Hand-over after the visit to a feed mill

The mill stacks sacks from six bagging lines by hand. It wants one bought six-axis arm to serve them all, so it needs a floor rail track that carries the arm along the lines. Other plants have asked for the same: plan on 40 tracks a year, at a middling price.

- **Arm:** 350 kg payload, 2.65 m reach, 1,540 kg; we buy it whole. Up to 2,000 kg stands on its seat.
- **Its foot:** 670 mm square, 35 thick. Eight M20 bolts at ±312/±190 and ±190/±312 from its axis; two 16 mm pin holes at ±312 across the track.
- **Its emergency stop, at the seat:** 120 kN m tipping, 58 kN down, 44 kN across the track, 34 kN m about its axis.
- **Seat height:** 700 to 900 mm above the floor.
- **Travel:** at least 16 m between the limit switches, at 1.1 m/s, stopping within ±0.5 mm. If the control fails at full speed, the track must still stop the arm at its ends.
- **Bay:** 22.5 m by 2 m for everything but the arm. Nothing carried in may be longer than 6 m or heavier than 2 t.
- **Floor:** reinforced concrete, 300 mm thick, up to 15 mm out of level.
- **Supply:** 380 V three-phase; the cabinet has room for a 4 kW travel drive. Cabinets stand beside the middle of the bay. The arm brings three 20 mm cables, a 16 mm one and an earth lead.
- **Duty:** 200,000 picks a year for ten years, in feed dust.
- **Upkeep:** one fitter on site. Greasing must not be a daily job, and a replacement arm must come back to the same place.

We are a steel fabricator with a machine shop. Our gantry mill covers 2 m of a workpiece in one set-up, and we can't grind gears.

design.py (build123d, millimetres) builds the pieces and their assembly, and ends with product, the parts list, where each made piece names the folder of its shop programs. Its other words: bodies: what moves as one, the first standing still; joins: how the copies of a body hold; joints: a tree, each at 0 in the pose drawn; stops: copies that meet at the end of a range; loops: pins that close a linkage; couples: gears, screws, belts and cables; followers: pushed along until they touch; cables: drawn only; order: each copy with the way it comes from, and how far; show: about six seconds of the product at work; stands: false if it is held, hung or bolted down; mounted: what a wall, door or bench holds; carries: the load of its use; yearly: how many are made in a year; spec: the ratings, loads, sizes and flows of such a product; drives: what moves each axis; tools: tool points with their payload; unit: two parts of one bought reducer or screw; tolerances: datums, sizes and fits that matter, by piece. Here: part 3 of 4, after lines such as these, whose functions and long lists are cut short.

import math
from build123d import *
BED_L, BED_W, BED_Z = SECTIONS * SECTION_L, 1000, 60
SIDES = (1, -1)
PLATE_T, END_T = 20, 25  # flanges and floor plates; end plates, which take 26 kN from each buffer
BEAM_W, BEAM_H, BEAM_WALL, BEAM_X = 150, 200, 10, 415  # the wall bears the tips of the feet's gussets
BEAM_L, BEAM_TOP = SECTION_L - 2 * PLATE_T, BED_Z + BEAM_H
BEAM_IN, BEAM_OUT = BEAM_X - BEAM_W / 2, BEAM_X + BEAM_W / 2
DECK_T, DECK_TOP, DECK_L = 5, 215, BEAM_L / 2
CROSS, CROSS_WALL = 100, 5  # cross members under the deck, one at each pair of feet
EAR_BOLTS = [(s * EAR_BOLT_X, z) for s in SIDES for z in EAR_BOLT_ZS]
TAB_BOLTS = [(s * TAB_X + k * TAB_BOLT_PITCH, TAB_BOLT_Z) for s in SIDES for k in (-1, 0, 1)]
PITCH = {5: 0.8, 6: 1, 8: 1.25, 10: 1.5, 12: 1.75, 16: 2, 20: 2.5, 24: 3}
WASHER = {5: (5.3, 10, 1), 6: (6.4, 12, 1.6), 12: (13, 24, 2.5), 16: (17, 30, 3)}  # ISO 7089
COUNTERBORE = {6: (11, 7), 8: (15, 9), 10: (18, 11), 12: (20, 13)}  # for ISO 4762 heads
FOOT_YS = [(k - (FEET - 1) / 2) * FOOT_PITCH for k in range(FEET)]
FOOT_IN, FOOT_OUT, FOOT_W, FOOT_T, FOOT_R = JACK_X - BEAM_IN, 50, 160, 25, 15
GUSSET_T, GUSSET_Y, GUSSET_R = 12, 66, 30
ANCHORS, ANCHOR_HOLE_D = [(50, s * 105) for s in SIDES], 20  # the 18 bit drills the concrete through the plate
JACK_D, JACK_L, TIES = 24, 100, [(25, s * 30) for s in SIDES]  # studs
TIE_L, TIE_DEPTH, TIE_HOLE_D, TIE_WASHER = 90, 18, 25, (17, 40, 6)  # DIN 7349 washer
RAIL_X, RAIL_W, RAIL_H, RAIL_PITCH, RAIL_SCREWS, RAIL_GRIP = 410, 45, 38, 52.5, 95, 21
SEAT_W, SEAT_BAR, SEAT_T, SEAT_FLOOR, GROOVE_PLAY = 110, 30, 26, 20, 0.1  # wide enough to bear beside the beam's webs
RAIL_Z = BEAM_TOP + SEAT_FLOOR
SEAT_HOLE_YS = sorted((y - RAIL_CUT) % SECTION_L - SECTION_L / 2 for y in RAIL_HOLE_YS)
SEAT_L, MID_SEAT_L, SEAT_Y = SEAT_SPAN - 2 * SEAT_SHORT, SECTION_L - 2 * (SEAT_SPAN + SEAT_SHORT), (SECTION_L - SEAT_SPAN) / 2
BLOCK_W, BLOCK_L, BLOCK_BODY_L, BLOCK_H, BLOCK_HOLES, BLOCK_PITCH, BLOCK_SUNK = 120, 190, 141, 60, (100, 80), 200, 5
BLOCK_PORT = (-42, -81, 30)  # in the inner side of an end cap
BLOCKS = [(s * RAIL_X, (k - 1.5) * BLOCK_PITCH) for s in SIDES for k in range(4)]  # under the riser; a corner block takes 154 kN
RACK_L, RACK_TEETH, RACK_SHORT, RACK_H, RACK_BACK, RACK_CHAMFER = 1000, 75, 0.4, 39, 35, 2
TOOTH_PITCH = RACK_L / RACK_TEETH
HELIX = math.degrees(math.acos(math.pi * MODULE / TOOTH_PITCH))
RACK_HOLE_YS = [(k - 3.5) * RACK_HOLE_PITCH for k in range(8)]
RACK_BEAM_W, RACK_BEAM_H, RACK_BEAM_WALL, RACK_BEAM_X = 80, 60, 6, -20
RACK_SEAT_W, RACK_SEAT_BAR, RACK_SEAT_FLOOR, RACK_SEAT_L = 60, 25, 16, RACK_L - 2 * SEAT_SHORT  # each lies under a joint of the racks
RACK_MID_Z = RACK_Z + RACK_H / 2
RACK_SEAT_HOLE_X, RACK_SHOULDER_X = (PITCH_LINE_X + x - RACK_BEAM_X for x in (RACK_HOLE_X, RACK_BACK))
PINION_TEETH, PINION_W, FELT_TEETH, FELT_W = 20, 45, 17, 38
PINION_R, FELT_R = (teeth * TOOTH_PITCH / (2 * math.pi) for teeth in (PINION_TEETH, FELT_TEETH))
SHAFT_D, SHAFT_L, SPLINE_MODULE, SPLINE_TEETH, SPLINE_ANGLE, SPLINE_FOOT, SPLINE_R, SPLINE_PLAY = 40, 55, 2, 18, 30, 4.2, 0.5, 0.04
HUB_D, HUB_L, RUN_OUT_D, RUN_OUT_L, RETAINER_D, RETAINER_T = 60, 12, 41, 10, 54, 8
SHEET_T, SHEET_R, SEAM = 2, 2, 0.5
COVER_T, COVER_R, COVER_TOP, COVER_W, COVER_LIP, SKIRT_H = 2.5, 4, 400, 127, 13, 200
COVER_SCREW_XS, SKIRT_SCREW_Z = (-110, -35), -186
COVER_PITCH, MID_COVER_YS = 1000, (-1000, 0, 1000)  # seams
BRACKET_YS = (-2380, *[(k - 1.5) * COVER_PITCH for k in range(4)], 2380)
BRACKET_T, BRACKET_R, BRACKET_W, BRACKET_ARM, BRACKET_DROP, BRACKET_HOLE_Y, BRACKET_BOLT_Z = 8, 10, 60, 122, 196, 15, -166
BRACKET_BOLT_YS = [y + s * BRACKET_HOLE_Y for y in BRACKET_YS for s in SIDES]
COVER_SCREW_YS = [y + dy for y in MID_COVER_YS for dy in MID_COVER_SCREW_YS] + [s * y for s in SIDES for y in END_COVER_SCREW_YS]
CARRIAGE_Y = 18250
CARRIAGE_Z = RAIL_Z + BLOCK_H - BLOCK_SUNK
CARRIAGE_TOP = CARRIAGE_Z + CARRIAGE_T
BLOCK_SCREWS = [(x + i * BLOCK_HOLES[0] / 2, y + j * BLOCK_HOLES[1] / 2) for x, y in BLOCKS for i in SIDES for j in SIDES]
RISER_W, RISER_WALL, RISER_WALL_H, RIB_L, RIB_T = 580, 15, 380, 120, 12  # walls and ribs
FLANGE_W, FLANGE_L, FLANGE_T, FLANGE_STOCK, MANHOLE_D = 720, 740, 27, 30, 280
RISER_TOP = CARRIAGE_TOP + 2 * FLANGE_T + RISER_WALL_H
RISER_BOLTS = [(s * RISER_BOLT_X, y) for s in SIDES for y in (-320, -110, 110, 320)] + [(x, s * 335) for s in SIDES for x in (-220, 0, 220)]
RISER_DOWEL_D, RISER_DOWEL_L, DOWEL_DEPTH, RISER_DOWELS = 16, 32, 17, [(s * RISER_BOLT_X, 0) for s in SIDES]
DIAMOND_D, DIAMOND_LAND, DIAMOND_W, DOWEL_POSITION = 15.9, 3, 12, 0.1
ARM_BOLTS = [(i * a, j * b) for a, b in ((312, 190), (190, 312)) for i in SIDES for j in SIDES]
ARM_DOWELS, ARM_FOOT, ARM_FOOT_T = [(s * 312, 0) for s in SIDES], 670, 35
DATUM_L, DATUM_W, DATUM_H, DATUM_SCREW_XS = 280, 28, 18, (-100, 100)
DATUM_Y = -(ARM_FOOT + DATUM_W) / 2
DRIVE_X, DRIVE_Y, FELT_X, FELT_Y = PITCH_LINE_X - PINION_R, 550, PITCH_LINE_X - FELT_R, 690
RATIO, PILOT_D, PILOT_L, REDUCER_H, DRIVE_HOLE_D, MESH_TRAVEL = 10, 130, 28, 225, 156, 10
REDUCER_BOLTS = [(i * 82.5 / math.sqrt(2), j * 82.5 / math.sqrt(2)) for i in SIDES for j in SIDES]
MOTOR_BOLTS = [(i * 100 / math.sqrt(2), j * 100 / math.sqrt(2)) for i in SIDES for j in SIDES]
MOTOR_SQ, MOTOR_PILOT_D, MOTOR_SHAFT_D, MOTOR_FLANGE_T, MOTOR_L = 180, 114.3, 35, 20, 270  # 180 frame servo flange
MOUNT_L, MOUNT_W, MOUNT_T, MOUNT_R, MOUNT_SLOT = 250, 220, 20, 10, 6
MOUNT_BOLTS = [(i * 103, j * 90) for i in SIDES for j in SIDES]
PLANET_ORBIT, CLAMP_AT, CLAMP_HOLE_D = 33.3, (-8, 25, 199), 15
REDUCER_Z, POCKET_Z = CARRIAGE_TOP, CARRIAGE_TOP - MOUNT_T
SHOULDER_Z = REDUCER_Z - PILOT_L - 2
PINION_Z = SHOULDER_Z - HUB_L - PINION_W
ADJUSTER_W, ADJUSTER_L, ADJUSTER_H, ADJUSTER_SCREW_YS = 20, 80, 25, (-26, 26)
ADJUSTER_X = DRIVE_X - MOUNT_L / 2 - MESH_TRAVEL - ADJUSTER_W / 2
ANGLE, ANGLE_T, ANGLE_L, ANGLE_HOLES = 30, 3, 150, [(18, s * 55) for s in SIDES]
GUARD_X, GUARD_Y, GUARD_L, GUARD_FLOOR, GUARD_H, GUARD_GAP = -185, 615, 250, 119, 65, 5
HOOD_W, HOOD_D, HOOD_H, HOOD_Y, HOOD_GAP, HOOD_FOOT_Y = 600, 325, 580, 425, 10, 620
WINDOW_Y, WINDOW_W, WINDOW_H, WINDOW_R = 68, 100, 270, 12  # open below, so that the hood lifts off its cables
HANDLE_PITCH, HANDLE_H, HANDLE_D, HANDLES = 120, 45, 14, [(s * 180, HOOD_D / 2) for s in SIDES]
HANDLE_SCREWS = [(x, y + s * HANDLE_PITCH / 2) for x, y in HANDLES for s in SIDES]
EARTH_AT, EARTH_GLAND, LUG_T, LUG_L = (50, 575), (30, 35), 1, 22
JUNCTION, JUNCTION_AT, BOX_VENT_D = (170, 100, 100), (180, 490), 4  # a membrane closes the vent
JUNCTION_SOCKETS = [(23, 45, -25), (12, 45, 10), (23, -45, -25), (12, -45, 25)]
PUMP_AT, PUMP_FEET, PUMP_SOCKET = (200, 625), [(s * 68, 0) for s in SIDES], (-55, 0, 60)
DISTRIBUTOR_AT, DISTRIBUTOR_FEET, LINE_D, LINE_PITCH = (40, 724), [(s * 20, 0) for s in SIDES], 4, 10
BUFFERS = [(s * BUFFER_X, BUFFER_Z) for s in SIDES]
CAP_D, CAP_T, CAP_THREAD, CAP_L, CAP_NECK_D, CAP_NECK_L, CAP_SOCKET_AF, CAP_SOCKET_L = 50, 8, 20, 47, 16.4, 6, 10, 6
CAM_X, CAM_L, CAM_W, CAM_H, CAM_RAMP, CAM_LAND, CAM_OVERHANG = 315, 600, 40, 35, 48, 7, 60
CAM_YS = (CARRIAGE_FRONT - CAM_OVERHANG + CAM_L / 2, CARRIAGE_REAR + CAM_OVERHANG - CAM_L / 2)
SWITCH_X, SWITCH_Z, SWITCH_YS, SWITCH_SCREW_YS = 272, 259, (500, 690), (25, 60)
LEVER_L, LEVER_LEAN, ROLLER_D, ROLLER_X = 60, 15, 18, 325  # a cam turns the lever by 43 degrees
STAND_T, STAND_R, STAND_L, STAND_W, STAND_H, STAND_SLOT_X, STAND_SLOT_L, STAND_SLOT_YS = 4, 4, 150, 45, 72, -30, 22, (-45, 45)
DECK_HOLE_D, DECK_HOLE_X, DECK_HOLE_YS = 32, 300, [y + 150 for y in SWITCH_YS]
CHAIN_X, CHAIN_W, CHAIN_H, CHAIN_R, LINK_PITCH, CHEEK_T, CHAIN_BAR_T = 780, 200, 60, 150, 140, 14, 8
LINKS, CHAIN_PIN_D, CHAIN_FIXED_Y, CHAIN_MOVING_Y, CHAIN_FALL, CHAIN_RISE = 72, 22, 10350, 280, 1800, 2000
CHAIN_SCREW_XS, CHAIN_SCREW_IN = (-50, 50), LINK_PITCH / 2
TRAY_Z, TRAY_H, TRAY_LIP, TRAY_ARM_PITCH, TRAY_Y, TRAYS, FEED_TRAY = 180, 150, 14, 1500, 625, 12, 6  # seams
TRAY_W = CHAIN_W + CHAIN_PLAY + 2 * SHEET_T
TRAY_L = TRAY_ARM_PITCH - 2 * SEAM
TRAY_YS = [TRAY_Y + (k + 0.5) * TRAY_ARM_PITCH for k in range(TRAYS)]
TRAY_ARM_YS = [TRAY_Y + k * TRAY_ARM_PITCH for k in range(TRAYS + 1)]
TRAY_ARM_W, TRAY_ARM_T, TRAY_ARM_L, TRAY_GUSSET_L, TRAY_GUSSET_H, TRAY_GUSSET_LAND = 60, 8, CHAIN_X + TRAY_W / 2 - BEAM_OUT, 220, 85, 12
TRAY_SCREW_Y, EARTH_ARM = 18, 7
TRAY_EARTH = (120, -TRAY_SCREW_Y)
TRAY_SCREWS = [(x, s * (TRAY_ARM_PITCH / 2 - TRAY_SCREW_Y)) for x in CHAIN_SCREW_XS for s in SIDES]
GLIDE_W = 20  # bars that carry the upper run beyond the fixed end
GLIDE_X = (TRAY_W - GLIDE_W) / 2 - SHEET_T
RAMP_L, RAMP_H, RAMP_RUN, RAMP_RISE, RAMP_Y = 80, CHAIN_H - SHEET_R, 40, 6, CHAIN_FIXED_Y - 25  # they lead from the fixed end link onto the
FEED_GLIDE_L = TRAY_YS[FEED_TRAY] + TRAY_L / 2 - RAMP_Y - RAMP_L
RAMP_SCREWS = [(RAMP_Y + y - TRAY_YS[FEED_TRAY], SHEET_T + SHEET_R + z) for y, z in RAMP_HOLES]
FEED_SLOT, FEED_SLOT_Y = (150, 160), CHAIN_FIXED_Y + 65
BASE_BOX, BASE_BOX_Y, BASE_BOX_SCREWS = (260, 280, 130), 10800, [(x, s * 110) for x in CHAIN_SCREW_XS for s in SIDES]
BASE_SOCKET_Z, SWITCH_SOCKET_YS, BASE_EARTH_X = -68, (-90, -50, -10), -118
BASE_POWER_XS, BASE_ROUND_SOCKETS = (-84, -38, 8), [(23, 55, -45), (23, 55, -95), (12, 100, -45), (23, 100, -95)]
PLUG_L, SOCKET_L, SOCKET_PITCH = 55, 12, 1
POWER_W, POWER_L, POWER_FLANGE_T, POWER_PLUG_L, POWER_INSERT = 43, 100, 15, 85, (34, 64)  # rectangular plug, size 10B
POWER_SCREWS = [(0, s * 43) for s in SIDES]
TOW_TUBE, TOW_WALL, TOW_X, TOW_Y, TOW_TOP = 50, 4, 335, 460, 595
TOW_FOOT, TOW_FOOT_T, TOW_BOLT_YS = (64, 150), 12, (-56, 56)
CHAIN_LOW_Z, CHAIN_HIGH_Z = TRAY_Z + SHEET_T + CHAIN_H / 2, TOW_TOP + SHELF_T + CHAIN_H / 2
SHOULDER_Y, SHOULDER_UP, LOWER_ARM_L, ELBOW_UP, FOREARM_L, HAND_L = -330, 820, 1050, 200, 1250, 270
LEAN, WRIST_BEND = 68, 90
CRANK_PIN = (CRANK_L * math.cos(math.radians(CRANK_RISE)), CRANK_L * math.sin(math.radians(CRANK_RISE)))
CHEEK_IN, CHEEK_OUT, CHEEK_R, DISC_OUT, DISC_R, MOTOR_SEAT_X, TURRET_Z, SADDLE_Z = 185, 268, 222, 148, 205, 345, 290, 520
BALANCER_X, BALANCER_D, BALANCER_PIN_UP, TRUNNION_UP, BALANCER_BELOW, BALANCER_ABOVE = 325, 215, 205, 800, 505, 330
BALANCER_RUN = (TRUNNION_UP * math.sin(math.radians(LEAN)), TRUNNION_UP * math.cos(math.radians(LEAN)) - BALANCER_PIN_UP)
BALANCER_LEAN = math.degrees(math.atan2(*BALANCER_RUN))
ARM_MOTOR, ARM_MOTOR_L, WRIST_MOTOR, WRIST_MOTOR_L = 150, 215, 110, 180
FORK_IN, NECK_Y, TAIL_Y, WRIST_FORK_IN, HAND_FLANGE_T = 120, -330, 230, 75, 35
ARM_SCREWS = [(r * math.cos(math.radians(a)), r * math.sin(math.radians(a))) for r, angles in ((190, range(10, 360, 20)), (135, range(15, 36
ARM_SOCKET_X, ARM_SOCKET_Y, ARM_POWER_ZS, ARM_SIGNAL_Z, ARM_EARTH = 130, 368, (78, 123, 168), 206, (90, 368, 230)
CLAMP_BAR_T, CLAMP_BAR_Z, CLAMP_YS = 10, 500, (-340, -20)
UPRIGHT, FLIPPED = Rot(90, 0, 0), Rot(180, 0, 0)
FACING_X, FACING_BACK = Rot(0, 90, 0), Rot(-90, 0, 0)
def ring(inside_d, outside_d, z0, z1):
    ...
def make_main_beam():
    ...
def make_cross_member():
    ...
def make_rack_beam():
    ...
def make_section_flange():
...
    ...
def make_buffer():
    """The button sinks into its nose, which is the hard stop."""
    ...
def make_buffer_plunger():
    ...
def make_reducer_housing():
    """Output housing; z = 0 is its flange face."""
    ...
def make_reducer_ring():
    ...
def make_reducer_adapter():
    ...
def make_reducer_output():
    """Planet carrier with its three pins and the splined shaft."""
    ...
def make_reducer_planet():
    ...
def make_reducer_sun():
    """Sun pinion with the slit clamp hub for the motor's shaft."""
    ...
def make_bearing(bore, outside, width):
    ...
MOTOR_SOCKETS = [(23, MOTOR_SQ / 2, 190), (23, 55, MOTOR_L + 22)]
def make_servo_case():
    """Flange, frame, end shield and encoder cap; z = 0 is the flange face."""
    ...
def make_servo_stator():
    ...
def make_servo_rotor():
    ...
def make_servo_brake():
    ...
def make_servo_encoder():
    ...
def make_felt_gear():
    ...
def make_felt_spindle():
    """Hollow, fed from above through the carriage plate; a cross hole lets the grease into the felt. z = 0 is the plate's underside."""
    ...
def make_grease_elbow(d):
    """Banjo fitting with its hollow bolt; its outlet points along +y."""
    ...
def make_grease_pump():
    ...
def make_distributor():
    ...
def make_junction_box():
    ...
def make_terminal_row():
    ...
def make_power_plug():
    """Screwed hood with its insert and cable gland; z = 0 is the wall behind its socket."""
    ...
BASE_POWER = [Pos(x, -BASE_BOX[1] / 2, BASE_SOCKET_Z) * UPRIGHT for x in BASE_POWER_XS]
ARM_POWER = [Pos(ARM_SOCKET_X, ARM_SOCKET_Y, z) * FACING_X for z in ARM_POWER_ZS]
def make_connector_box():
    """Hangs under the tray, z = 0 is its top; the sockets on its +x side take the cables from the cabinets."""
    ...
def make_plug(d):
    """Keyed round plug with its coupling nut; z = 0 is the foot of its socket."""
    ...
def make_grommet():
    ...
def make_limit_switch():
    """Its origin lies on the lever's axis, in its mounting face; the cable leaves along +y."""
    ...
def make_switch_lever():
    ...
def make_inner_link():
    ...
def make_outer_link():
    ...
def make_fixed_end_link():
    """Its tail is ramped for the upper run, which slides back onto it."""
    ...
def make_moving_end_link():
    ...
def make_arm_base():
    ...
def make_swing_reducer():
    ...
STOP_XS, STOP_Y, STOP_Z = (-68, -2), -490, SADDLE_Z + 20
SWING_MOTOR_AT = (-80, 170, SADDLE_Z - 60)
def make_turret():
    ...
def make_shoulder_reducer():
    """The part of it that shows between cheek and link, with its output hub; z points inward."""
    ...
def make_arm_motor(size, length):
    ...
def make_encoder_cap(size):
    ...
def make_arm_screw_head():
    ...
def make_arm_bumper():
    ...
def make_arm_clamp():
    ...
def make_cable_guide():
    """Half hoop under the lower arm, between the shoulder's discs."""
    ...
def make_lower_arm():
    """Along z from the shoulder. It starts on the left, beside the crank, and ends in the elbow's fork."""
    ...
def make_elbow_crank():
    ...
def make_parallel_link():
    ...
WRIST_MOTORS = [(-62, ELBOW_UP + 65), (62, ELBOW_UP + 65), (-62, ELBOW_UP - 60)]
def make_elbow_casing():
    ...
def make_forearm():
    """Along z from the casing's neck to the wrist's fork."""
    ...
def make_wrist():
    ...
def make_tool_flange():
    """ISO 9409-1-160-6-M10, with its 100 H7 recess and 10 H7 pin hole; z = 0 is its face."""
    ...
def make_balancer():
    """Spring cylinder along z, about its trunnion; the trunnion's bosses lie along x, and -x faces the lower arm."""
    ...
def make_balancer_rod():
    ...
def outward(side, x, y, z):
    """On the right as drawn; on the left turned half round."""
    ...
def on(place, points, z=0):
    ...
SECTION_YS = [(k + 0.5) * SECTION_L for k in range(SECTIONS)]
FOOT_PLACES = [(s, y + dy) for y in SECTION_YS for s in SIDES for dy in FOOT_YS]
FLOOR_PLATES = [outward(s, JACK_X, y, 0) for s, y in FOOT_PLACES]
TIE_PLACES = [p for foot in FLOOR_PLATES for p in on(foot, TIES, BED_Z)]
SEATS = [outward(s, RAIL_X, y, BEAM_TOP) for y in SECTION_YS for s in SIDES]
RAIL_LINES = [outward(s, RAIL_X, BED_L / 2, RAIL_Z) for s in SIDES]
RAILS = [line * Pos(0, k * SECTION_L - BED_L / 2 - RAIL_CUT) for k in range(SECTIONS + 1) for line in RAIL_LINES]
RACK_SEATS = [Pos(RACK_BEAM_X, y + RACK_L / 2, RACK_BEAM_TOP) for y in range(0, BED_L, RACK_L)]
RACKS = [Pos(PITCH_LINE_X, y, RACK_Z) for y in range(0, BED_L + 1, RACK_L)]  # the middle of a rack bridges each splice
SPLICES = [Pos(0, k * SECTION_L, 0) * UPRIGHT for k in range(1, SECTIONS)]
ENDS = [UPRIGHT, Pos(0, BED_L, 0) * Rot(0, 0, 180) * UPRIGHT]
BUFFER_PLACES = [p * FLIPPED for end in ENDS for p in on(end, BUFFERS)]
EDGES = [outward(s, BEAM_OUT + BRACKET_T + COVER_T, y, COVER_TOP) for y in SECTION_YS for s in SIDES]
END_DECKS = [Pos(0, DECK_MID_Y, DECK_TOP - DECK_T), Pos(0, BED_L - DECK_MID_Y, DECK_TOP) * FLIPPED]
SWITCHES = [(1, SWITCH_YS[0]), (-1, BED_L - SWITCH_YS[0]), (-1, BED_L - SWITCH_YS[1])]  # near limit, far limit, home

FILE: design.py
STAND_SLOTS = [Pos(SWITCH_X + STAND_SLOT_X, y + dy, DECK_TOP + STAND_T) for _, y in SWITCHES for dy in STAND_SLOT_YS]
TRAY_PLACES = [Pos(CHAIN_X, y, TRAY_Z) for y in TRAY_YS]
RAMPS = [Pos(CHAIN_X + s * GLIDE_X - GLIDE_W / 2, RAMP_Y, TRAY_Z + SHEET_T + SHEET_R) * Plane.YZ.location for s in SIDES]
SWITCH_SCREWS = [Pos(SWITCH_X - STAND_T, y + way * dy, SWITCH_Z) * Rot(0, -90, 0) for way, y in SWITCHES for dy in SWITCH_SCREW_YS]
CONNECTOR_BOX = Pos(CHAIN_X, BASE_BOX_Y, TRAY_Z)


def chain_pins(travel=0):
    """The chain's pins (y, z) from its fixed end: along the tray, round the loop, down onto the glide bars, up to the tow shelf."""
    last_y, glide_z = CARRIAGE_Y + travel + CHAIN_MOVING_Y - LINK_PITCH, CHAIN_LOW_Z + CHAIN_H

    def ease(share):
        return (1 - math.cos(math.pi * min(max(share, 0), 1))) / 2

    def point(run, loop_y):
        # A short upper run has no room to sag, and the loop opens.
        room = min(1, (last_y - loop_y) / (CHAIN_FALL + CHAIN_RISE))
        radius = CHAIN_R + ((CHAIN_HIGH_Z - CHAIN_LOW_Z) / 2 - CHAIN_R) * (1 - room)
        if run < math.pi * radius:
            turn = max(run, 0) / radius
            return loop_y - min(run, 0) - radius * math.sin(turn), CHAIN_LOW_Z + radius * (1 - math.cos(turn))
        y, loop_top = loop_y + run - math.pi * radius, CHAIN_LOW_Z + 2 * radius
        dip_z = loop_top + (glide_z - loop_top) * room ** 2
        return y, loop_top + (dip_z - loop_top) * ease((y - loop_y) / (room * CHAIN_FALL)) + (CHAIN_HIGH_Z - dip_z) * ease(1 + (y - last_y) / (room * CHAIN_RISE))

    loop_y, miss = (CHAIN_FIXED_Y + last_y - LINKS * LINK_PITCH) / 2, math.inf
    while abs(miss) > 1e-5:
        run = loop_y - CHAIN_FIXED_Y
        pins = [point(run, loop_y)]
        for _ in range(LINKS - 1):
            step = LINK_PITCH
            for _ in range(5):
                step *= LINK_PITCH / math.dist(pins[-1], point(run + step, loop_y))
            run += step
            pins.append(point(run, loop_y))
        miss = last_y - pins[-1][0]
        loop_y += miss / 2
    return pins + [(last_y + LINK_PITCH, CHAIN_HIGH_Z)]


def link_angles(pins):
    """Each link's turn about x: 180 in the lower run, 0 in the upper."""
    return [(math.degrees(math.atan2(b[1] - a[1], b[0] - a[0])) + 90) % 360 - 90 for a, b in zip(pins, pins[1:])]


def chain_bends(travel=0):
    angles = link_angles(chain_pins(travel))
    return [b - a for a, b in zip(angles, angles[1:])]


CHAIN_BENDS = chain_bends()
CHAIN = [Pos(CHAIN_X, *pin) * Rot(angle, 0, 0) for pin, angle in zip(chain_pins(), link_angles(chain_pins()))]

CARRIAGE = Pos(0, CARRIAGE_Y, CARRIAGE_TOP)
UNDER = Pos(0, CARRIAGE_Y, CARRIAGE_Z)
POCKET = Pos(0, CARRIAGE_Y, POCKET_Z)
BLOCK_PLACES = [outward(round(x / RAIL_X), RAIL_X, CARRIAGE_Y + y, RAIL_Z) for x, y in BLOCKS]
BLOCK_FITTINGS = [Pos((place * Pos(BLOCK_PORT)).position) * Rot(0, -90 * x / RAIL_X, 0) for place, (x, _) in zip(BLOCK_PLACES, BLOCKS)]
FELT_FITTING = CARRIAGE * Pos(FELT_X, FELT_Y) * Rot(0, 0, -90)
HOOD = CARRIAGE * Pos(0, HOOD_Y, HOOD_GAP)
RISER_SIDES = [CARRIAGE * Rot(0, 0, a) * Pos(0, 0, FLANGE_T) for a in range(0, 360, 90)]
REDUCER = Pos(DRIVE_X, CARRIAGE_Y + DRIVE_Y, REDUCER_Z)
MOTOR = REDUCER * Pos(0, 0, REDUCER_H)
JUNCTION_BOX, PUMP, DISTRIBUTOR = (CARRIAGE * Pos(*place) for place in (JUNCTION_AT, PUMP_AT, DISTRIBUTOR_AT))

FIXED_FEET, MOVING_FEET = ([Pos(CHAIN_X + x, y - CHAIN_SCREW_IN, z - CHAIN_H / 2 + CHAIN_BAR_T) for x in CHAIN_SCREW_XS] for y, z in ((CHAIN_FIXED_Y, CHAIN_LOW_Z), (CARRIAGE_Y + CHAIN_MOVING_Y, CHAIN_HIGH_Z)))


def over_washers(d, places):
    return [place * Pos(0, 0, WASHER[d][2]) for place in places]


def in_mesh(y, z, radius):
    """The turn that puts a wheel's tooth into the rack's gap; y along the bed, z at half the wheel's width."""
    gap = (RACK_MID_Z - z) * math.tan(math.radians(HELIX))
    return Rot(0, 0, math.degrees(((gap - y + TOOTH_PITCH / 2) % TOOTH_PITCH - TOOTH_PITCH / 2) / radius))


OUTPUT = REDUCER * in_mesh(CARRIAGE_Y + DRIVE_Y, PINION_Z + PINION_W / 2, PINION_R)
FELT = Pos(FELT_X, CARRIAGE_Y + FELT_Y, RACK_MID_Z - FELT_W / 2) * in_mesh(CARRIAGE_Y + FELT_Y, RACK_MID_Z, FELT_R)

ARM = Pos(0, CARRIAGE_Y, RISER_TOP)
DOWEL_PLACES = on(CARRIAGE, RISER_DOWELS, -DOWEL_DEPTH) + on(ARM, ARM_DOWELS, -DOWEL_DEPTH)
SHOULDER = ARM * Pos(0, SHOULDER_Y, SHOULDER_UP)
LOWER_ARM = SHOULDER * Rot(LEAN, 0, 0)
ELBOW = LOWER_ARM * Pos(0, 0, LOWER_ARM_L) * Rot(-LEAN, 0, 0)
FOREARM = ELBOW * Pos(0, NECK_Y, ELBOW_UP) * UPRIGHT
WRIST = FOREARM * Pos(0, 0, FOREARM_L + NECK_Y) * Rot(WRIST_BEND, 0, 0)
TOOL = WRIST * Pos(0, 0, HAND_L)
CHEEKS = [SHOULDER * Plane((0, 0, 0), x_dir=(0, s, 0), z_dir=(s, 0, 0)).location for s in SIDES]
ARM_MOTORS = [ARM * Pos(*SWING_MOTOR_AT)] + [cheek * Pos(0, 0, MOTOR_SEAT_X) for cheek in CHEEKS[::-1]]
TAIL_MOTORS = [ELBOW * Pos(x, TAIL_Y, z) * FACING_BACK * Rot(0, 0, 0 if z > ELBOW_UP else 180) for x, z in WRIST_MOTORS]
BALANCER_EYES = [SHOULDER * Pos(s * BALANCER_X, 0, BALANCER_PIN_UP) * Rot(BALANCER_LEAN, 0, 0) * outward(s, 0, 0, 0) for s in SIDES]
BALANCERS = [eye * Pos(0, 0, math.hypot(*BALANCER_RUN)) for eye in BALANCER_EYES]

EARTH_POINTS = [Pos(BEAM_OUT, TRAY_ARM_YS[EARTH_ARM], TRAY_Z) * Pos(*TRAY_EARTH), CARRIAGE * Pos(*EARTH_AT), ARM * Pos(ARM_EARTH) * Rot(0, 0, 90)]
POWER_PLUGS = [CONNECTOR_BOX * place for place in BASE_POWER] + [ARM * place for place in ARM_POWER]
# Round sockets by their thread: those that stand still, then those that ride on the carriage.
LANE_SOCKETS = [CONNECTOR_BOX * Pos(x, -BASE_BOX[1] / 2, z) * UPRIGHT for _, x, z in BASE_ROUND_SOCKETS]
SWITCH_SOCKETS = [CONNECTOR_BOX * Pos(-BASE_BOX[0] / 2, y, BASE_SOCKET_Z) * Rot(0, -90, 0) for y in SWITCH_SOCKET_YS]
BOX_SOCKETS = [JUNCTION_BOX * Pos(x, y, JUNCTION[2]) for _, x, y in JUNCTION_SOCKETS]
SERVO_SOCKETS = [MOTOR * Pos(x, 0, z) * FACING_X for _, x, z in MOTOR_SOCKETS]
SIGNAL_SOCKET = ARM * Pos(ARM_SOCKET_X, ARM_SOCKET_Y, ARM_SIGNAL_Z) * FACING_X
PUMP_PLUG = PUMP * Pos(*PUMP_SOCKET) * Rot(0, -90, 0)
FIXED_PLUGS = {23: [LANE_SOCKETS[k] for k in (0, 1, 3)], 12: [LANE_SOCKETS[2], *SWITCH_SOCKETS]}
MOVING_PLUGS = {23: [SIGNAL_SOCKET, *BOX_SOCKETS[::2], *SERVO_SOCKETS], 12: [*BOX_SOCKETS[1::2], PUMP_PLUG]}


def placed(piece, places):
    return [Part(piece.wrapped.Moved(place.wrapped)) for place in places]


if __name__ == "__main__":
    assembly = Compound(children=[
        *placed(make_main_beam(), [outward(s, BEAM_X, y, BED_Z + BEAM_H / 2) for y in SECTION_YS for s in SIDES]),  # Main beam
        *placed(make_cross_member(), [Pos(0, y + dy, DECK_TOP - DECK_T - CROSS / 2) * Rot(0, 0, 90) for y in SECTION_YS for dy in FOOT_YS]),  # Cross member
        *placed(make_section_flange(), [outward(s, 0, y, 0) * Pos(0, -BEAM_L / 2) * UPRIGHT for y in SECTION_YS for s in SIDES]),  # Section flange
        *placed(make_deck(), [Pos(0, y + s * DECK_L / 2, DECK_TOP - DECK_T) for y in SECTION_YS for s in (-1, 1)][1:-1]),  # Deck
        END_DECKS[0] * make_end_deck(),  # End deck-1
        END_DECKS[1] * make_far_end_deck(),  # Far end deck-1
        *placed(make_rail_seat(), [seat * Pos(0, s * SEAT_Y) for seat in SEATS for s in SIDES]),  # Rail seat
        *placed(make_middle_rail_seat(), SEATS),  # Middle rail seat
        *placed(make_rack_beam(), [Pos(RACK_BEAM_X, y, DECK_TOP + RACK_BEAM_H / 2) for y in SECTION_YS]),  # Rack beam
        *placed(make_rack_seat(), RACK_SEATS),  # Rack seat
        *placed(make_foot_plate(), [foot * Pos(0, 0, BED_Z - FOOT_T) for foot in FLOOR_PLATES]),  # Foot plate
        *placed(make_foot_gusset(), [outward(s, BEAM_OUT, y + GUSSET_Y, BED_Z) * UPRIGHT for s, y in FOOT_PLACES]),  # Foot gusset
        *placed(make_tray_arm(), [Pos(BEAM_OUT, y, TRAY_Z) for y in TRAY_ARM_YS]),  # Tray arm
        *placed(make_tray_gusset(), [Pos(BEAM_OUT, y, TRAY_Z - TRAY_ARM_T) * UPRIGHT for y in TRAY_ARM_YS]),  # Tray gusset
        *placed(make_floor_plate(), FLOOR_PLATES),  # Floor plate
        *placed(make_anchor(), [p for foot in FLOOR_PLATES for p in on(foot, ANCHORS, PLATE_T)]),  # Anchor
        *placed(make_hex_screw(JACK_D, JACK_L), [foot * Pos(0, 0, PLATE_T + JACK_L) for foot in FLOOR_PLATES]),  # Jack screw
        *placed(make_stud(16, TIE_L), [tie * Pos(0, 0, PLATE_T - TIE_DEPTH + TIE_L - BED_Z) for tie in TIE_PLACES]),  # Tie screw
        *placed(ring(*TIE_WASHER[:2], 0, TIE_WASHER[2]), TIE_PLACES),  # Tie washer
        *placed(make_nut(16), [tie * Pos(0, 0, TIE_WASHER[2]) for tie in TIE_PLACES]),  # Tie nut
        *placed(make_cap_screw(16, 60), [p for splice in SPLICES for p in on(splice, EAR_BOLTS + TAB_BOLTS, PLATE_T)]),  # Flange bolt
        *placed(make_cap_screw(16, 65), [p for end in ENDS for p in on(end, EAR_BOLTS, END_T)]),  # End bolt
        *placed(make_nut(16), [p * FLIPPED for splice in SPLICES for p in on(splice, EAR_BOLTS + TAB_BOLTS, -PLATE_T)] + [p * FLIPPED for end in ENDS for p in on(end, EAR_BOLTS, -PLATE_T)]),  # Flange nut
        ENDS[0] * make_end_plate(),  # End plate-1
        ENDS[1] * make_far_end_plate(),  # Far end plate-1
        *placed(make_buffer(), BUFFER_PLACES),  # Buffer
        *placed(make_buffer_plunger(), BUFFER_PLACES),  # Buffer plunger
        *placed(make_buffer_screw(), [p for end in ENDS for p in on(end, BUFFERS, END_T)]),  # Buffer screw
        *placed(make_rail(), RAILS[2:-2]),  # Rail
        *placed(make_long_end_rail(), RAILS[:2]),  # Long end rail

        *placed(make_short_end_rail(), RAILS[-2:]),  # Short end rail
        *placed(make_cap_screw(12, 40), [seat * Pos(0, y, SEAT_FLOOR + RAIL_GRIP) for seat in SEATS for y in SEAT_HOLE_YS]),  # Rail screw
        *placed(make_rail_strip(), [line * Pos(0, 0, RAIL_H) for line in RAIL_LINES]),  # Rail strip
        *placed(make_rack(), RACKS[1:-1]),  # Rack
        RACKS[0] * make_near_end_rack(),  # Near end rack-1
        RACKS[-1] * make_far_end_rack(),  # Far end rack-1
        *placed(make_cap_screw(8, 45), [seat * Pos(RACK_SEAT_HOLE_X, y, RACK_SEAT_FLOOR + RACK_H - COUNTERBORE[8][1]) for seat in RACK_SEATS for y in RACK_HOLE_YS]),  # Rack screw
        *placed(make_cover_bracket(), [edge * Pos(0, y, 0) for edge in EDGES for y in BRACKET_YS]),  # Cover bracket
        *placed(make_countersunk_screw(8, 16), [edge * Pos(-COVER_T, y, BRACKET_BOLT_Z) * FACING_X for edge in EDGES for y in BRACKET_BOLT_YS]),  # Bracket screw
        *placed(make_middle_cover(), [edge * Pos(0, y, 0) for edge in EDGES for y in MID_COVER_YS]),  # Middle cover
        *placed(make_right_end_cover(), EDGES),  # Right end cover
        *placed(make_left_end_cover(), EDGES),  # Left end cover
        *placed(make_button_screw(5, 8), [edge * Pos(x, y, 0) for edge in EDGES for y in COVER_SCREW_YS for x in COVER_SCREW_XS] + [edge * Pos(0, y, SKIRT_SCREW_Z) * FACING_X for edge in EDGES for y in COVER_SCREW_YS]),  # Cover screw
        *placed(make_switch_stand(), [Pos(SWITCH_X, y, DECK_TOP) for _, y in SWITCHES]),  # Switch stand
        *placed(make_washer(5), STAND_SLOTS + SWITCH_SCREWS),  # Stand washer
        *placed(make_cap_screw(5, 10), over_washers(5, STAND_SLOTS)),  # Stand screw
        *placed(make_limit_switch(), [Pos(SWITCH_X, y, SWITCH_Z) * Rot(90 - 90 * way, 0, 0) for way, y in SWITCHES]),  # Limit switch
        *placed(make_switch_lever(), [Pos(SWITCH_X, y, SWITCH_Z) * Rot(way * LEVER_LEAN, 0, 0) for way, y in SWITCHES]),  # Switch lever
        *placed(make_cap_screw(5, 12), over_washers(5, SWITCH_SCREWS)),  # Switch screw
        *placed(make_grommet(), [Pos(DECK_HOLE_X, y, DECK_TOP - DECK_T) for y in (DECK_HOLE_YS[0], BED_L - DECK_HOLE_YS[1])]),  # Grommet
        *placed(make_tray(), TRAY_PLACES[:FEED_TRAY] + TRAY_PLACES[FEED_TRAY + 1:]),  # Tray
        TRAY_PLACES[FEED_TRAY] * make_feed_tray(),  # Feed tray-1
        Pos(CHAIN_X, FEED_SLOT_Y, TRAY_Z) * make_slot_trim(),  # Slot trim-1
        *placed(make_glide_bar(), [tray * Pos(s * GLIDE_X, 0, SHEET_T + CHAIN_H / 2) for tray in TRAY_PLACES[FEED_TRAY + 1:] for s in SIDES]),  # Glide bar
        *placed(make_short_glide_bar(), [TRAY_PLACES[FEED_TRAY] * Pos(s * GLIDE_X, (TRAY_L - FEED_GLIDE_L) / 2, SHEET_T + CHAIN_H / 2) for s in SIDES]),  # Short glide bar
        *placed(make_tube_plug(GLIDE_W, CHAIN_H, SHEET_T), [TRAY_PLACES[-1] * Pos(s * GLIDE_X, TRAY_L / 2, SHEET_T + CHAIN_H / 2) * FACING_BACK for s in SIDES]),  # Glide plug
        *placed(make_glide_ramp(), RAMPS),  # Glide ramp
        *placed(make_button_screw(6, 20), [TRAY_PLACES[FEED_TRAY] * outward(s, TRAY_W / 2, y, z) * FACING_X for s in SIDES for y, z in RAMP_SCREWS]),  # Ramp screw
        *placed(make_button_screw(6, 10), [p for tray in TRAY_PLACES for p in on(tray, TRAY_SCREWS, SHEET_T)] + on(CONNECTOR_BOX, BASE_BOX_SCREWS, SHEET_T)),  # Tray screw
        CONNECTOR_BOX * make_connector_box(),  # Connector box-1
        CHAIN[0] * make_fixed_end_link(),  # Fixed end link-1
        *placed(make_outer_link(), CHAIN[1:-1:2]),  # Outer link
        *placed(make_inner_link(), CHAIN[2:-1:2]),  # Inner link
        CHAIN[-1] * make_moving_end_link(),  # Moving end link-1
        *placed(make_washer(6), FIXED_FEET + MOVING_FEET),  # Chain washer
        *placed(make_cap_screw(6, 20), over_washers(6, FIXED_FEET)),  # Chain bolt
        *placed(make_cap_screw(6, 16), over_washers(6, MOVING_FEET)),  # Chain screw
        *placed(make_lock_nut(), [Pos(CHAIN_X + x, CHAIN_FIXED_Y - CHAIN_SCREW_IN, TRAY_Z) * FLIPPED for x in CHAIN_SCREW_XS]),  # Chain nut
        *placed(make_runner_block(), BLOCK_PLACES),  # Runner block
        UNDER * make_carriage_plate(),  # Carriage plate-1
        *placed(make_cap_screw(12, 40), on(CARRIAGE, BLOCK_SCREWS, -COUNTERBORE[12][1])),  # Block screw
        *placed(make_cam(), [UNDER * Pos(CAM_X, y) * FLIPPED for y in CAM_YS]),  # Cam
        *placed(make_cap_screw(6, 40), [p * FLIPPED for p in on(UNDER, CAM_SCREWS, COUNTERBORE[6][1] - CAM_H)]),  # Cam screw
        UNDER * Pos(FELT_X, FELT_Y) * make_felt_spindle(),  # Felt spindle-1
        FELT * make_felt_gear(),  # Felt gear-1
        UNDER * Pos(GUARD_X, GUARD_Y, -GUARD_GAP - GUARD_H) * make_pinion_guard(),  # Pinion guard-1
        *placed(make_guard_end(), [UNDER * Pos(GUARD_X, GUARD_Y + y, -GUARD_GAP - GUARD_H) * UPRIGHT for y in (-GUARD_L / 2, GUARD_L / 2 + SHEET_T)]),  # Guard end
        *placed(make_angle_foot(), [UNDER * Pos(GUARD_X, GUARD_Y) * Rot(0, 180, 0)] + [CARRIAGE * outward(s, HOOD_W / 2, HOOD_FOOT_Y, 0) for s in SIDES]),  # Angle foot
        *placed(make_cap_screw(6, 12), [p * FLIPPED for p in on(UNDER, GUARD_SCREWS, -ANGLE_T)] + on(CARRIAGE, HOOD_SCREWS, ANGLE_T) + on(CARRIAGE, UNIT_SCREWS, 4)),  # Fitting screw
        CARRIAGE * make_riser_foot(),  # Riser foot-1
        *placed(make_riser_wall(), [side * Pos(-RISER_W / 2, RISER_WALL - RISER_W / 2) * UPRIGHT for side in RISER_SIDES]),  # Riser wall
        *placed(make_riser_rib(), [side * Pos(RISER_WALL - RISER_W / 2, 0) * UPRIGHT for side in RISER_SIDES]),  # Riser rib
        ARM * Pos(0, 0, -FLANGE_T) * make_riser_top(),  # Riser top-1
        *placed(make_cap_screw(16, 55), on(CARRIAGE, RISER_BOLTS, FLANGE_T)),  # Riser bolt
        *placed(make_dowel(RISER_DOWEL_D, RISER_DOWEL_L), DOWEL_PLACES[::2]),  # Riser dowel
        *placed(make_diamond_pin(), DOWEL_PLACES[1::2]),  # Diamond pin
        ARM * Pos(0, DATUM_Y) * make_datum_bar(),  # Datum bar-1
        *placed(make_cap_screw(10, 25), [ARM * Pos(x, DATUM_Y, DATUM_H - COUNTERBORE[10][1]) for x in DATUM_SCREW_XS]),  # Datum screw
        *placed(make_cap_screw(20, 60), on(ARM, ARM_BOLTS, ARM_FOOT_T)),  # Arm bolt
        REDUCER * Pos(0, 0, -MOUNT_T) * make_reducer_plate(),  # Reducer plate-1
        *placed(make_cap_screw(12, 25), [p * FLIPPED for p in on(REDUCER, REDUCER_BOLTS, COUNTERBORE[12][1] - MOUNT_T)]),  # Reducer screw
        *placed(make_washer(12), on(REDUCER, MOUNT_BOLTS)),  # Drive washer
        *placed(make_cap_screw(12, 40), over_washers(12, on(REDUCER, MOUNT_BOLTS)) + on(MOTOR, MOTOR_BOLTS, MOTOR_FLANGE_T)),  # Drive screw
        POCKET * Pos(ADJUSTER_X, DRIVE_Y) * make_adjusting_block(),  # Adjusting block-1
        *placed(make_cap_screw(8, 40), [POCKET * Pos(ADJUSTER_X, DRIVE_Y + y, ADJUSTER_H) for y in ADJUSTER_SCREW_YS]),  # Adjuster screw
        POCKET * Pos(DRIVE_X - MOUNT_L / 2 - 50, DRIVE_Y, ADJUSTER_H / 2) * Rot(0, -90, 0) * make_hex_screw(10, 50),  # Mesh screw-1
        POCKET * Pos(ADJUSTER_X - ADJUSTER_W / 2, DRIVE_Y, ADJUSTER_H / 2) * Rot(0, -90, 0) * make_nut(10),  # Mesh nut-1
        REDUCER * make_reducer_housing(),  # Reducer housing-1
        REDUCER * make_reducer_ring(),  # Reducer ring gear-1
        REDUCER * make_reducer_adapter(),  # Reducer adapter-1
        *placed(make_bearing(50, 90, 20), [REDUCER * Pos(0, 0, z) for z in (-16, 34)]),  # Output bearing
        REDUCER * Pos(0, 0, 126) * make_bearing(45, 75, 16),  # Input bearing-1
        OUTPUT * make_reducer_output(),  # Reducer carrier-1
        *placed(make_reducer_planet(), [OUTPUT * Rot(0, 0, a) * Pos(PLANET_ORBIT, 0) for a in range(0, 360, 120)]),  # Reducer planet
        REDUCER * make_reducer_sun(),  # Reducer sun-1
        REDUCER * Pos(*CLAMP_AT) * Rot(0, -90, 0) * make_cap_screw(8, 20),  # Clamp screw-1
        REDUCER * Pos(-MOTOR_SQ / 2, *CLAMP_AT[1:]) * Rot(0, -90, 0) * make_hole_plug(),  # Hole plug-1
        OUTPUT * Pos(0, 0, PINION_Z - REDUCER_Z) * make_pinion(),  # Pinion-1
        OUTPUT * Pos(0, 0, PINION_Z - RETAINER_T - REDUCER_Z) * make_retaining_washer(),  # Retaining washer-1
        OUTPUT * Pos(0, 0, PINION_Z - RETAINER_T - REDUCER_Z) * FLIPPED * make_hex_screw(16, 30),  # Pinion screw-1
        MOTOR * make_servo_case(),  # Servo case-1
        MOTOR * make_servo_stator(),  # Servo stator-1
        MOTOR * make_servo_rotor(),  # Servo rotor-1
        *placed(make_bearing(40, 80, 18), [MOTOR * Pos(0, 0, z) for z in (4, 192)]),  # Servo bearing
        MOTOR * make_servo_brake(),  # Servo brake-1
        MOTOR * make_servo_encoder(),  # Servo encoder-1
        JUNCTION_BOX * make_junction_box(),  # Junction box-1
        JUNCTION_BOX * Pos(0, 0, 3) * make_terminal_row(),  # Terminal row-1
        *placed(make_earth_lug(), EARTH_POINTS),  # Earth lug
        *placed(make_cap_screw(6, 10), [point * Pos(0, 0, LUG_T) for point in EARTH_POINTS]),  # Earth screw
        PUMP * make_grease_pump(),  # Grease pump-1
        DISTRIBUTOR * make_distributor(),  # Grease distributor-1
        *placed(make_cap_screw(6, 40), on(DISTRIBUTOR, DISTRIBUTOR_FEET, 30)),  # Distributor screw
        *placed(make_grease_elbow(6), BLOCK_FITTINGS),  # Block fitting
        FELT_FITTING * make_grease_elbow(10),  # Felt fitting-1
        HOOD * make_hood(),  # Hood-1
        HOOD * make_hood_lid(),  # Hood lid-1
        *placed(make_handle(), on(HOOD, HANDLES, HOOD_H + SHEET_T)),  # Handle
        *placed(make_cap_screw(6, 12), [p * FLIPPED for p in on(HOOD, HANDLE_SCREWS, HOOD_H)]),  # Handle screw
        CARRIAGE * Plane.YZ.offset(HOOD_W / 2 - SHEET_T).location * Pos(HOOD_Y + WINDOW_Y, HOOD_GAP) * make_window_trim(),  # Window trim-1
        CARRIAGE * Pos(TOW_X, TOW_Y) * make_tow_foot(),  # Tow foot-1
        CARRIAGE * Plane((TOW_X, TOW_Y, TOW_FOOT_T), x_dir=(0, 1, 0), z_dir=(-1, 0, 0)).location * Rot(0, 0, 180) * make_tow_post(),  # Tow post-1
        Pos(CHAIN_X + TRAY_W / 2, CARRIAGE_Y + TOW_Y, TOW_TOP - TOW_TUBE / 2) * Rot(0, 0, 90) * make_tow_arm(),  # Tow arm-1
        Pos(CHAIN_X + TRAY_W / 2, CARRIAGE_Y + TOW_Y, TOW_TOP - TOW_TUBE / 2) * FACING_X * make_tube_plug(TOW_TUBE, TOW_TUBE, TOW_WALL),  # Tow plug-1
        Pos(0, CARRIAGE_Y, TOW_TOP) * make_tow_shelf(),  # Tow shelf-1
        *placed(make_cap_screw(12, 30), [CARRIAGE * Pos(TOW_X, TOW_Y + y, TOW_FOOT_T) for y in TOW_BOLT_YS]),  # Tow bolt
        *placed(make_power_plug(), POWER_PLUGS),  # Power plug
        *placed(make_cap_screw(5, 25), [p for plug in POWER_PLUGS for p in on(plug, POWER_SCREWS, SOCKET_L + POWER_FLANGE_T)]),  # Plug screw
        *placed(make_plug(23), FIXED_PLUGS[23] + MOVING_PLUGS[23]),  # Plug M23
        *placed(make_plug(12), FIXED_PLUGS[12] + MOVING_PLUGS[12]),  # Plug M12
        ARM * make_arm_base(),  # Arm base-1
        ARM * make_swing_reducer(),  # Swing reducer-1
        ARM * make_turret(),  # Turret-1
        *placed(make_shoulder_reducer(), [cheek * Pos(0, 0, CHEEK_IN) * FLIPPED for cheek in CHEEKS]),  # Shoulder reducer
        *placed(make_arm_screw_head(), [cheek * Pos(x, y, CHEEK_OUT + (14 if math.hypot(x, y) > 160 else 22)) for cheek in CHEEKS for x, y in ARM_SCREWS]),  # Cheek screw
        *placed(make_arm_bumper(), [ARM * Pos(x, STOP_Y, STOP_Z) * UPRIGHT for x in STOP_XS]),  # Arm bumper
        *placed(make_arm_clamp(), [ARM * outward(s, CHEEK_OUT + CLAMP_BAR_T, y, CLAMP_BAR_Z) * FACING_X for s in SIDES for y in CLAMP_YS]),  # Arm clamp
        *placed(make_arm_motor(ARM_MOTOR, ARM_MOTOR_L), ARM_MOTORS),  # Arm motor
        *placed(make_encoder_cap(ARM_MOTOR), [motor * Pos(0, 0, ARM_MOTOR_L) for motor in ARM_MOTORS]),  # Arm encoder
        LOWER_ARM * make_lower_arm(),  # Lower arm-1
        LOWER_ARM * make_cable_guide(),  # Cable guide-1
        SHOULDER * make_elbow_crank(),  # Elbow crank-1
        SHOULDER * Pos(0, *CRANK_PIN) * Rot(LEAN, 0, 0) * make_parallel_link(),  # Parallel link-1
        *placed(make_balancer(), BALANCERS),  # Balancer
        *placed(make_balancer_rod(), BALANCER_EYES),  # Balancer rod
        ELBOW * make_elbow_casing(),  # Elbow casing-1
        *placed(make_arm_motor(WRIST_MOTOR, WRIST_MOTOR_L), TAIL_MOTORS),  # Wrist motor
        *placed(make_encoder_cap(WRIST_MOTOR), [motor * Pos(0, 0, WRIST_MOTOR_L) for motor in TAIL_MOTORS]),  # Wrist encoder
        FOREARM * make_forearm(),  # Forearm-1
        WRIST * make_wrist(),  # Wrist-1
        TOOL * make_tool_flange(),  # Tool flange-1
    ])


# ================================================================ the product
X, Y, Z, MINUS_X, MINUS_Y, MINUS_Z = [1, 0, 0], [0, 1, 0], [0, 0, 1], [-1, 0, 0], [0, -1, 0], [0, 0, -1]
S355 = "structural steel S355"
PAINT, BLACKENED, ARM_YELLOW = "#d3d1c2 paint", "blackened steel", "#e6bd12 paint"


def copies(name, count, skip=0):
    return [f"{name}-{skip + k + 1}" for k in range(count)]


def spot(place, *offset):
    return list((place * Pos(*offset or (0, 0, 0))).position)


def made(name, material="mild steel S235", finish=PAINT, **more):
    return {name: {"folder": name.lower().replace(" ", "_"), "material": material, "finish": finish, **more}}


def unit(bought, parts):
    """Parts of one bought unit: name, finish, grams and, if it has any, threads."""
    return {name: {"bought": bought, "finish": finish, "grams": grams, **({"threads": threads[0]} if threads else {})} for name, finish, grams, *threads in parts}


def thread(male, d, start, way, length, pitch=None):
    return {"male": male, "d": d, "pitch": pitch or PITCH[d], "from": list(start), "to": [a + length * b for a, b in zip(start, way)]}


def socket(d, start, way):
    return thread(True, d, start, way, SOCKET_L, SOCKET_PITCH)


def power_threads(sockets):
    return [thread(False, 5, spot(place, x, y, 0), place.z_axis.direction, SOCKET_L) for place in sockets for x, y in POWER_SCREWS]


def put(names, way=Z, travel=100, **more):
    return {"put": names, "from": way, "travel": travel, **more}


def welds(names, to):
    return [[a, b, "weld"] for a in names for b in to]


pieces = {}
for name in ("Main beam", "Cross member", "Section flange", "Rail seat", "Middle rail seat", "Foot gusset", "End plate", "Far end plate", "Carriage plate", "Riser foot", "Riser wall", "Riser rib", "Riser top"):
    pieces |= made(name, S355)
for name in ("Deck", "End deck", "Far end deck", "Rack beam", "Rack seat", "Tray arm", "Tray gusset", "Cover bracket", "Switch stand", "Angle foot", "Tow foot", "Tow post", "Tow arm", "Tow shelf"):
    pieces |= made(name)
for name in ("Middle cover", "Right end cover", "Left end cover"):
    pieces |= made(name, S355, "#e4e3da paint")
for name in ("Hood", "Hood lid", "Pinion guard", "Guard end"):
    pieces |= made(name, "steel DC01")
for name in ("Tray", "Feed tray", "Glide bar", "Short glide bar"):
    pieces |= made(name, "stainless steel 304", "stainless steel")
for name in ("Datum bar", "Cam", "Reducer plate", "Adjusting block"):
    pieces |= made(name, finish=BLACKENED)
pieces |= made("Retaining washer", "steel C45", BLACKENED) | made("Glide ramp", "acetal (POM)", "black plastic")
pieces |= made("Foot plate", S355) | made("Floor plate", S355, BLACKENED)
pieces |= made("Buffer screw", "stainless steel 304", "stainless steel", threads=[thread(True, CAP_THREAD, (0, 0, -CAP_L), Z, CAP_L - CAP_NECK_L)])
pieces |= made("Pinion", "case-hardening steel 16MnCr5", "steel")
# Socket cap screws are 12.9, hexagon screws and studs 8.8; those on the carriage and in the buffers go in with thread locker.
pieces |= {name: {"bought": size} for name, size in {
    "Jack screw": "ISO4017 M24x100", "Tie screw": "ROD M16x90", "Tie nut": "ISO4032 M16", "End bolt": "ISO4762 M16x65",
    "Stand washer": "ISO7089 M5", "Chain washer": "ISO7089 M6", "Chain bolt": "ISO4762 M6x20", "Drive washer": "ISO7089 M12", "Earth screw": "ISO4762 M6x10",
    "Ramp screw": "ISO7380 M6x20", "Handle screw": "ISO4762 M6x12", "Plug screw": "ISO4762 M5x25", "Flange bolt": "ISO4762 M16x60", "Flange nut": "ISO4032 M16",
    "Rail screw": "ISO4762 M12x40", "Rack screw": "ISO4762 M8x45",
    "Bracket screw": "ISO10642 M8x16", "Cover screw": "ISO7380 M5x8", "Stand screw": "ISO4762 M5x10", "Switch screw": "ISO4762 M5x12",
    "Tray screw": "ISO7380 M6x10", "Chain screw": "ISO4762 M6x16", "Chain nut": "ISO7040 M6", "Block screw": "ISO4762 M12x40",
    "Cam screw": "ISO4762 M6x40", "Fitting screw": "ISO4762 M6x12", "Riser bolt": "ISO4762 M16x55", "Riser dowel": "ISO2338 16x32",
    "Datum screw": "ISO4762 M10x25", "Arm bolt": "ISO4762 M20x60", "Reducer screw": "ISO4762 M12x25", "Drive screw": "ISO4762 M12x40",
    "Adjuster screw": "ISO4762 M8x40", "Mesh screw": "ISO4017 M10x50", "Mesh nut": "ISO4032 M10", "Pinion screw": "ISO4017 M16x30",
    "Distributor screw": "ISO4762 M6x40", "Tow bolt": "ISO4762 M12x30", "Clamp screw": "ISO4762 M8x20"}.items()}
for name in ("Jack screw", "Tie screw", "Tie nut", "Flange bolt", "End bolt", "Arm bolt"):
    pieces[name]["finish"] = BLACKENED
pieces |= unit("heavy washer DIN 7349, 17 x 40 x 6", [("Tie washer", BLACKENED, 48)])
pieces |= unit(f"diamond locating pin 16 x 32, hardened and ground, shank m6, head {DIAMOND_D}", [("Diamond pin", "steel", 40)])
pieces |= unit("resin anchor M16x260, 8.8, with nut and washer", [("Anchor", "zinc steel", 130)])
pieces |= unit("hydraulic shock absorber, 75 stroke, 2000 J, spring return, with stop collar and M20 rear thread", [
    ("Buffer", BLACKENED, 2700, [thread(False, CAP_THREAD, (0, 0, 0), Z, 28)]), ("Buffer plunger", "steel", 300)])
pieces |= unit("linear guide size 45 with butt-jointed rails, long flanged roller blocks, 116 kN dynamic, 305 kN static", [
    ("Rail", "#55585c steel", 50000), ("Long end rail", "#55585c steel", 30000), ("Short end rail", "#55585c steel", 20000),
    ("Runner block", "steel", 4300, [thread(False, 6, BLOCK_PORT, X, 10)] + [thread(False, 12, (i * BLOCK_HOLES[0] / 2, j * BLOCK_HOLES[1] / 2, BLOCK_H), MINUS_Z, 22) for i in SIDES for j in SIDES])])
pieces |= unit("self-adhesive stainless cover strip for a size 45 rail, 20 m", [("Rail strip", "stainless steel", 1600)])
for name, length, grams in (("Rack", RACK_L, 10300), ("Near end rack", RACK_L // 2, 5100), ("Far end rack", RACK_L // 2, 5100)):
    pieces |= unit(f"helical rack, module 4, 19.528 degrees right-hand, C45 induction hardened and ground, quality 6, {length} long", [(name, "steel", grams)])
pieces |= unit("bow handle, aluminium, 120 centres, M6", [("Handle", "black paint", 75, [thread(False, 6, (0, s * HANDLE_PITCH / 2, 0), Z, 14) for s in SIDES])])
pieces |= unit("roller lever limit switch 24 V, 2 NC, tripping at 20 and positively open at 35 degrees, IP67, with cable", [
    ("Limit switch", "#d8d4c4 plastic", 240, [thread(False, 5, (0, y, 0), X, 12) for y in SWITCH_SCREW_YS]), ("Switch lever", "zinc steel", 30)])
for name, size, grams in (("Glide plug", f"{CHAIN_H} x {GLIDE_W}", 6), ("Tow plug", f"{TOW_TUBE} x {TOW_TUBE}", 10)):
    pieces |= unit(f"ribbed LDPE insert for tube {size}", [(name, "black plastic", grams)])
pieces |= unit("LDPE plug for a 15 hole", [("Hole plug", "black plastic", 1)])
pieces |= unit("ring lug M6 for 6 mm2", [("Earth lug", "copper", 3)])
for name, length, grams in (("Slot trim", 800, 45), ("Window trim", 560, 30)):
    pieces |= unit(f"self-adhesive rubber edge trim for 2 mm sheet, {length} long", [(name, "black rubber", grams)])
    pieces[name]["material"] = "rubber"
pieces |= unit("rubber grommet for a 32 hole", [("Grommet", "black rubber", 8)])
pieces |= unit("cable chain, PA6-GF30, inside 172 x 36, pitch 140, R150, with end brackets that take cable ties", [(name, "#2b2c2e plastic", 430) for name in ("Fixed end link", "Outer link", "Inner link", "Moving end link")])
pieces |= unit("connector box IP65 with terminals, earth bar and keyed sockets", [("Connector box", "light grey paint", 6500,
    [thread(False, 6, (x, y, 0), MINUS_Z, 12) for x, y in BASE_BOX_SCREWS] + power_threads(BASE_POWER)
    + [socket(d, (x, -BASE_BOX[1] / 2, z), MINUS_Y) for d, x, z in BASE_ROUND_SOCKETS] + [socket(12, (-BASE_BOX[0] / 2, y, BASE_SOCKET_Z), MINUS_X) for y in SWITCH_SOCKET_YS])])
pieces |= unit("junction box IP65 with 12 terminals 4 mm2 and keyed sockets", [
    ("Junction box", "light grey paint", 1300, [socket(d, (x, y, JUNCTION[2]), Z) for d, x, y in JUNCTION_SOCKETS]), ("Terminal row", "grey plastic", 200)])
pieces |= unit("keyed rectangular plug, size 10B, 3 x 70 A and 12 x 16 A with earth, screwed hood and gland", [("Power plug", "grey paint", 450)])
for d, rating, grams in ((23, "30 A", 130), (12, "4 A", 25)):
    pieces |= unit(f"keyed round plug M{d}, {rating}", [(f"Plug M{d}", "nickel", grams, [thread(False, d, (0, 0, 0), Z, SOCKET_L + 1, SOCKET_PITCH)])])
pieces |= unit("felt lubricating gear, module 4, 17 teeth, on its spindle", [("Felt spindle", "zinc steel", 90, [thread(True, 10, (0, 0, 0), Z, 16)]), ("Felt gear", "#c9b98a plastic", 50)])
pieces["Felt gear"]["material"], pieces["Grommet"]["material"] = "felt", "rubber"
pieces |= unit("grease pump 24 V 30 W, 1 l", [("Grease pump", "#3a5f96 plastic", 2800, [socket(12, PUMP_SOCKET, MINUS_X)])])
pieces |= unit("progressive grease distributor, 9 outlets", [("Grease distributor", "zinc steel", 550)])
for name, d, grams in (("Block fitting", 6, 15), ("Felt fitting", 10, 28)):
    pieces |= unit(f"banjo fitting M{d} for 4 mm tube", [(name, "brass", grams, [thread(True, d, (0, 0, 0), MINUS_Z, 8)])])

pieces |= unit("planetary reducer 10:1, frame 142, 5 arcmin, 450 N m, 1350 N m in an emergency stop, taper roller output bearings for 12.5 kN, shaft DIN 5480 W40x2x18", [
    ("Reducer housing", "aluminium", 3200, [thread(False, 12, (x, y, 0), Z, 22) for x, y in REDUCER_BOLTS]), ("Reducer ring gear", BLACKENED, 1600),
    ("Reducer adapter", "aluminium", 5400, [thread(False, 12, (x, y, REDUCER_H), MINUS_Z, 26) for x, y in MOTOR_BOLTS]), ("Output bearing", "steel", 530), ("Input bearing", "steel", 250),
    ("Reducer carrier", "steel", 3000, [thread(False, 16, (0, 0, SHOULDER_Z - REDUCER_Z - SHAFT_L), Z, 38)]), ("Reducer planet", "steel", 520), ("Reducer sun", "steel", 1400, [thread(False, 8, (1, *CLAMP_AT[1:]), X, 16)])])
pieces |= unit("AC servo motor 380 V 4 kW, 2500 rpm, 15.3 N m, with thermal protector, 24 V brake of 25 N m and absolute encoder", [
    ("Servo case", "black paint", 7000, [socket(d, (x, 0, z), X) for d, x, z in MOTOR_SOCKETS]), ("Servo stator", "copper", 10000), ("Servo rotor", "steel", 8000),
    ("Servo bearing", "steel", 370), ("Servo brake", BLACKENED, 3500), ("Servo encoder", "green plastic", 150)])
# The arm is bought whole: its links are drawn solid, with their masses stated and their bearings, gearing and springs left out
pieces |= unit("six-axis parallel-link robot arm with its AC servo motors, reducers and brakes, 350 kg, 2.65 m reach", [
    ("Arm base", "#45474b paint", 200000, [socket(23, (ARM_SOCKET_X, ARM_SOCKET_Y, ARM_SIGNAL_Z), X), thread(False, 6, ARM_EARTH, MINUS_Z, 12), *power_threads(ARM_POWER)]),
    ("Swing reducer", "black paint", 90000), ("Turret", ARM_YELLOW, 330000),
    ("Shoulder reducer", "black paint", 36000), ("Cheek screw", BLACKENED, 25), ("Arm bumper", "black rubber", 50), ("Arm clamp", "black plastic", 40), ("Cable guide", "#5a5d5c plastic", 400),
    ("Arm motor", "#222428 paint", 32000), ("Arm encoder", "#a3202c plastic", 700),
    ("Lower arm", ARM_YELLOW, 210000), ("Elbow crank", ARM_YELLOW, 58000), ("Parallel link", ARM_YELLOW, 24000), ("Balancer", ARM_YELLOW, 58000), ("Balancer rod", ARM_YELLOW, 5400),
    ("Elbow casing", ARM_YELLOW, 135000), ("Wrist motor", "#222428 paint", 12000), ("Wrist encoder", "#a3202c plastic", 400), ("Forearm", ARM_YELLOW, 105000), ("Wrist", ARM_YELLOW, 45000), ("Tool flange", BLACKENED, 11000)])

FOOT_COUNT = len(FOOT_PLACES)
RAIL_NAMES = copies("Long end rail", 2) + copies("Rail", len(RAILS) - 4) + copies("Short end rail", 2)
RACK_NAMES = ["Near end rack-1", *copies("Rack", len(RACKS) - 2), "Far end rack-1"]
REDUCER_FIXED = ["Reducer housing-1", "Reducer ring gear-1", "Reducer adapter-1", *copies("Output bearing", 2), "Input bearing-1"]
REDUCER_OUTPUT = ["Reducer carrier-1", *copies("Reducer planet", 3)]
SERVO_FIXED = ["Servo case-1", "Servo stator-1", *copies("Servo bearing", 2), "Servo brake-1", "Servo encoder-1"]
RISER = ["Riser foot-1", *copies("Riser wall", 4), *copies("Riser rib", 4), "Riser top-1"]
TOW = ["Tow foot-1", "Tow post-1", "Tow arm-1", "Tow shelf-1"]
RIDING_PLUGS = [name for d in MOVING_PLUGS for name in copies(f"Plug M{d}", len(MOVING_PLUGS[d]), len(FIXED_PLUGS[d]))] + copies("Power plug", 3, 3) + copies("Plug screw", 6, 6)
ARM_BASE = ["Arm base-1", "Swing reducer-1"]
FREE_LINKS = [f"{'Outer' if k % 2 else 'Inner'} link-{(k + 1) // 2}" for k in range(1, LINKS - 1)]
CHAIN_BODIES = ["bed", *[f"chain {k}" for k in range(1, LINKS - 1)], "carriage"]
ARM_BODIES = {
    "turret": ["Turret-1", *copies("Shoulder reducer", 2), *copies("Cheek screw", 2 * len(ARM_SCREWS)), *copies("Arm bumper", 2), *copies("Arm clamp", 4), *copies("Arm motor", 3), *copies("Arm encoder", 3)],
    "lower arm": ["Lower arm-1", "Cable guide-1"], "crank": ["Elbow crank-1"], "link": ["Parallel link-1"],
    "elbow casing": ["Elbow casing-1", *copies("Wrist motor", 3), *copies("Wrist encoder", 3)], "forearm": ["Forearm-1"], "wrist": ["Wrist-1"], "tool flange": ["Tool flange-1"],
    **{f"balancer {k}": [f"Balancer-{k}"] for k in (1, 2)}, **{f"balancer rod {k}": [f"Balancer rod-{k}"] for k in (1, 2)},
}
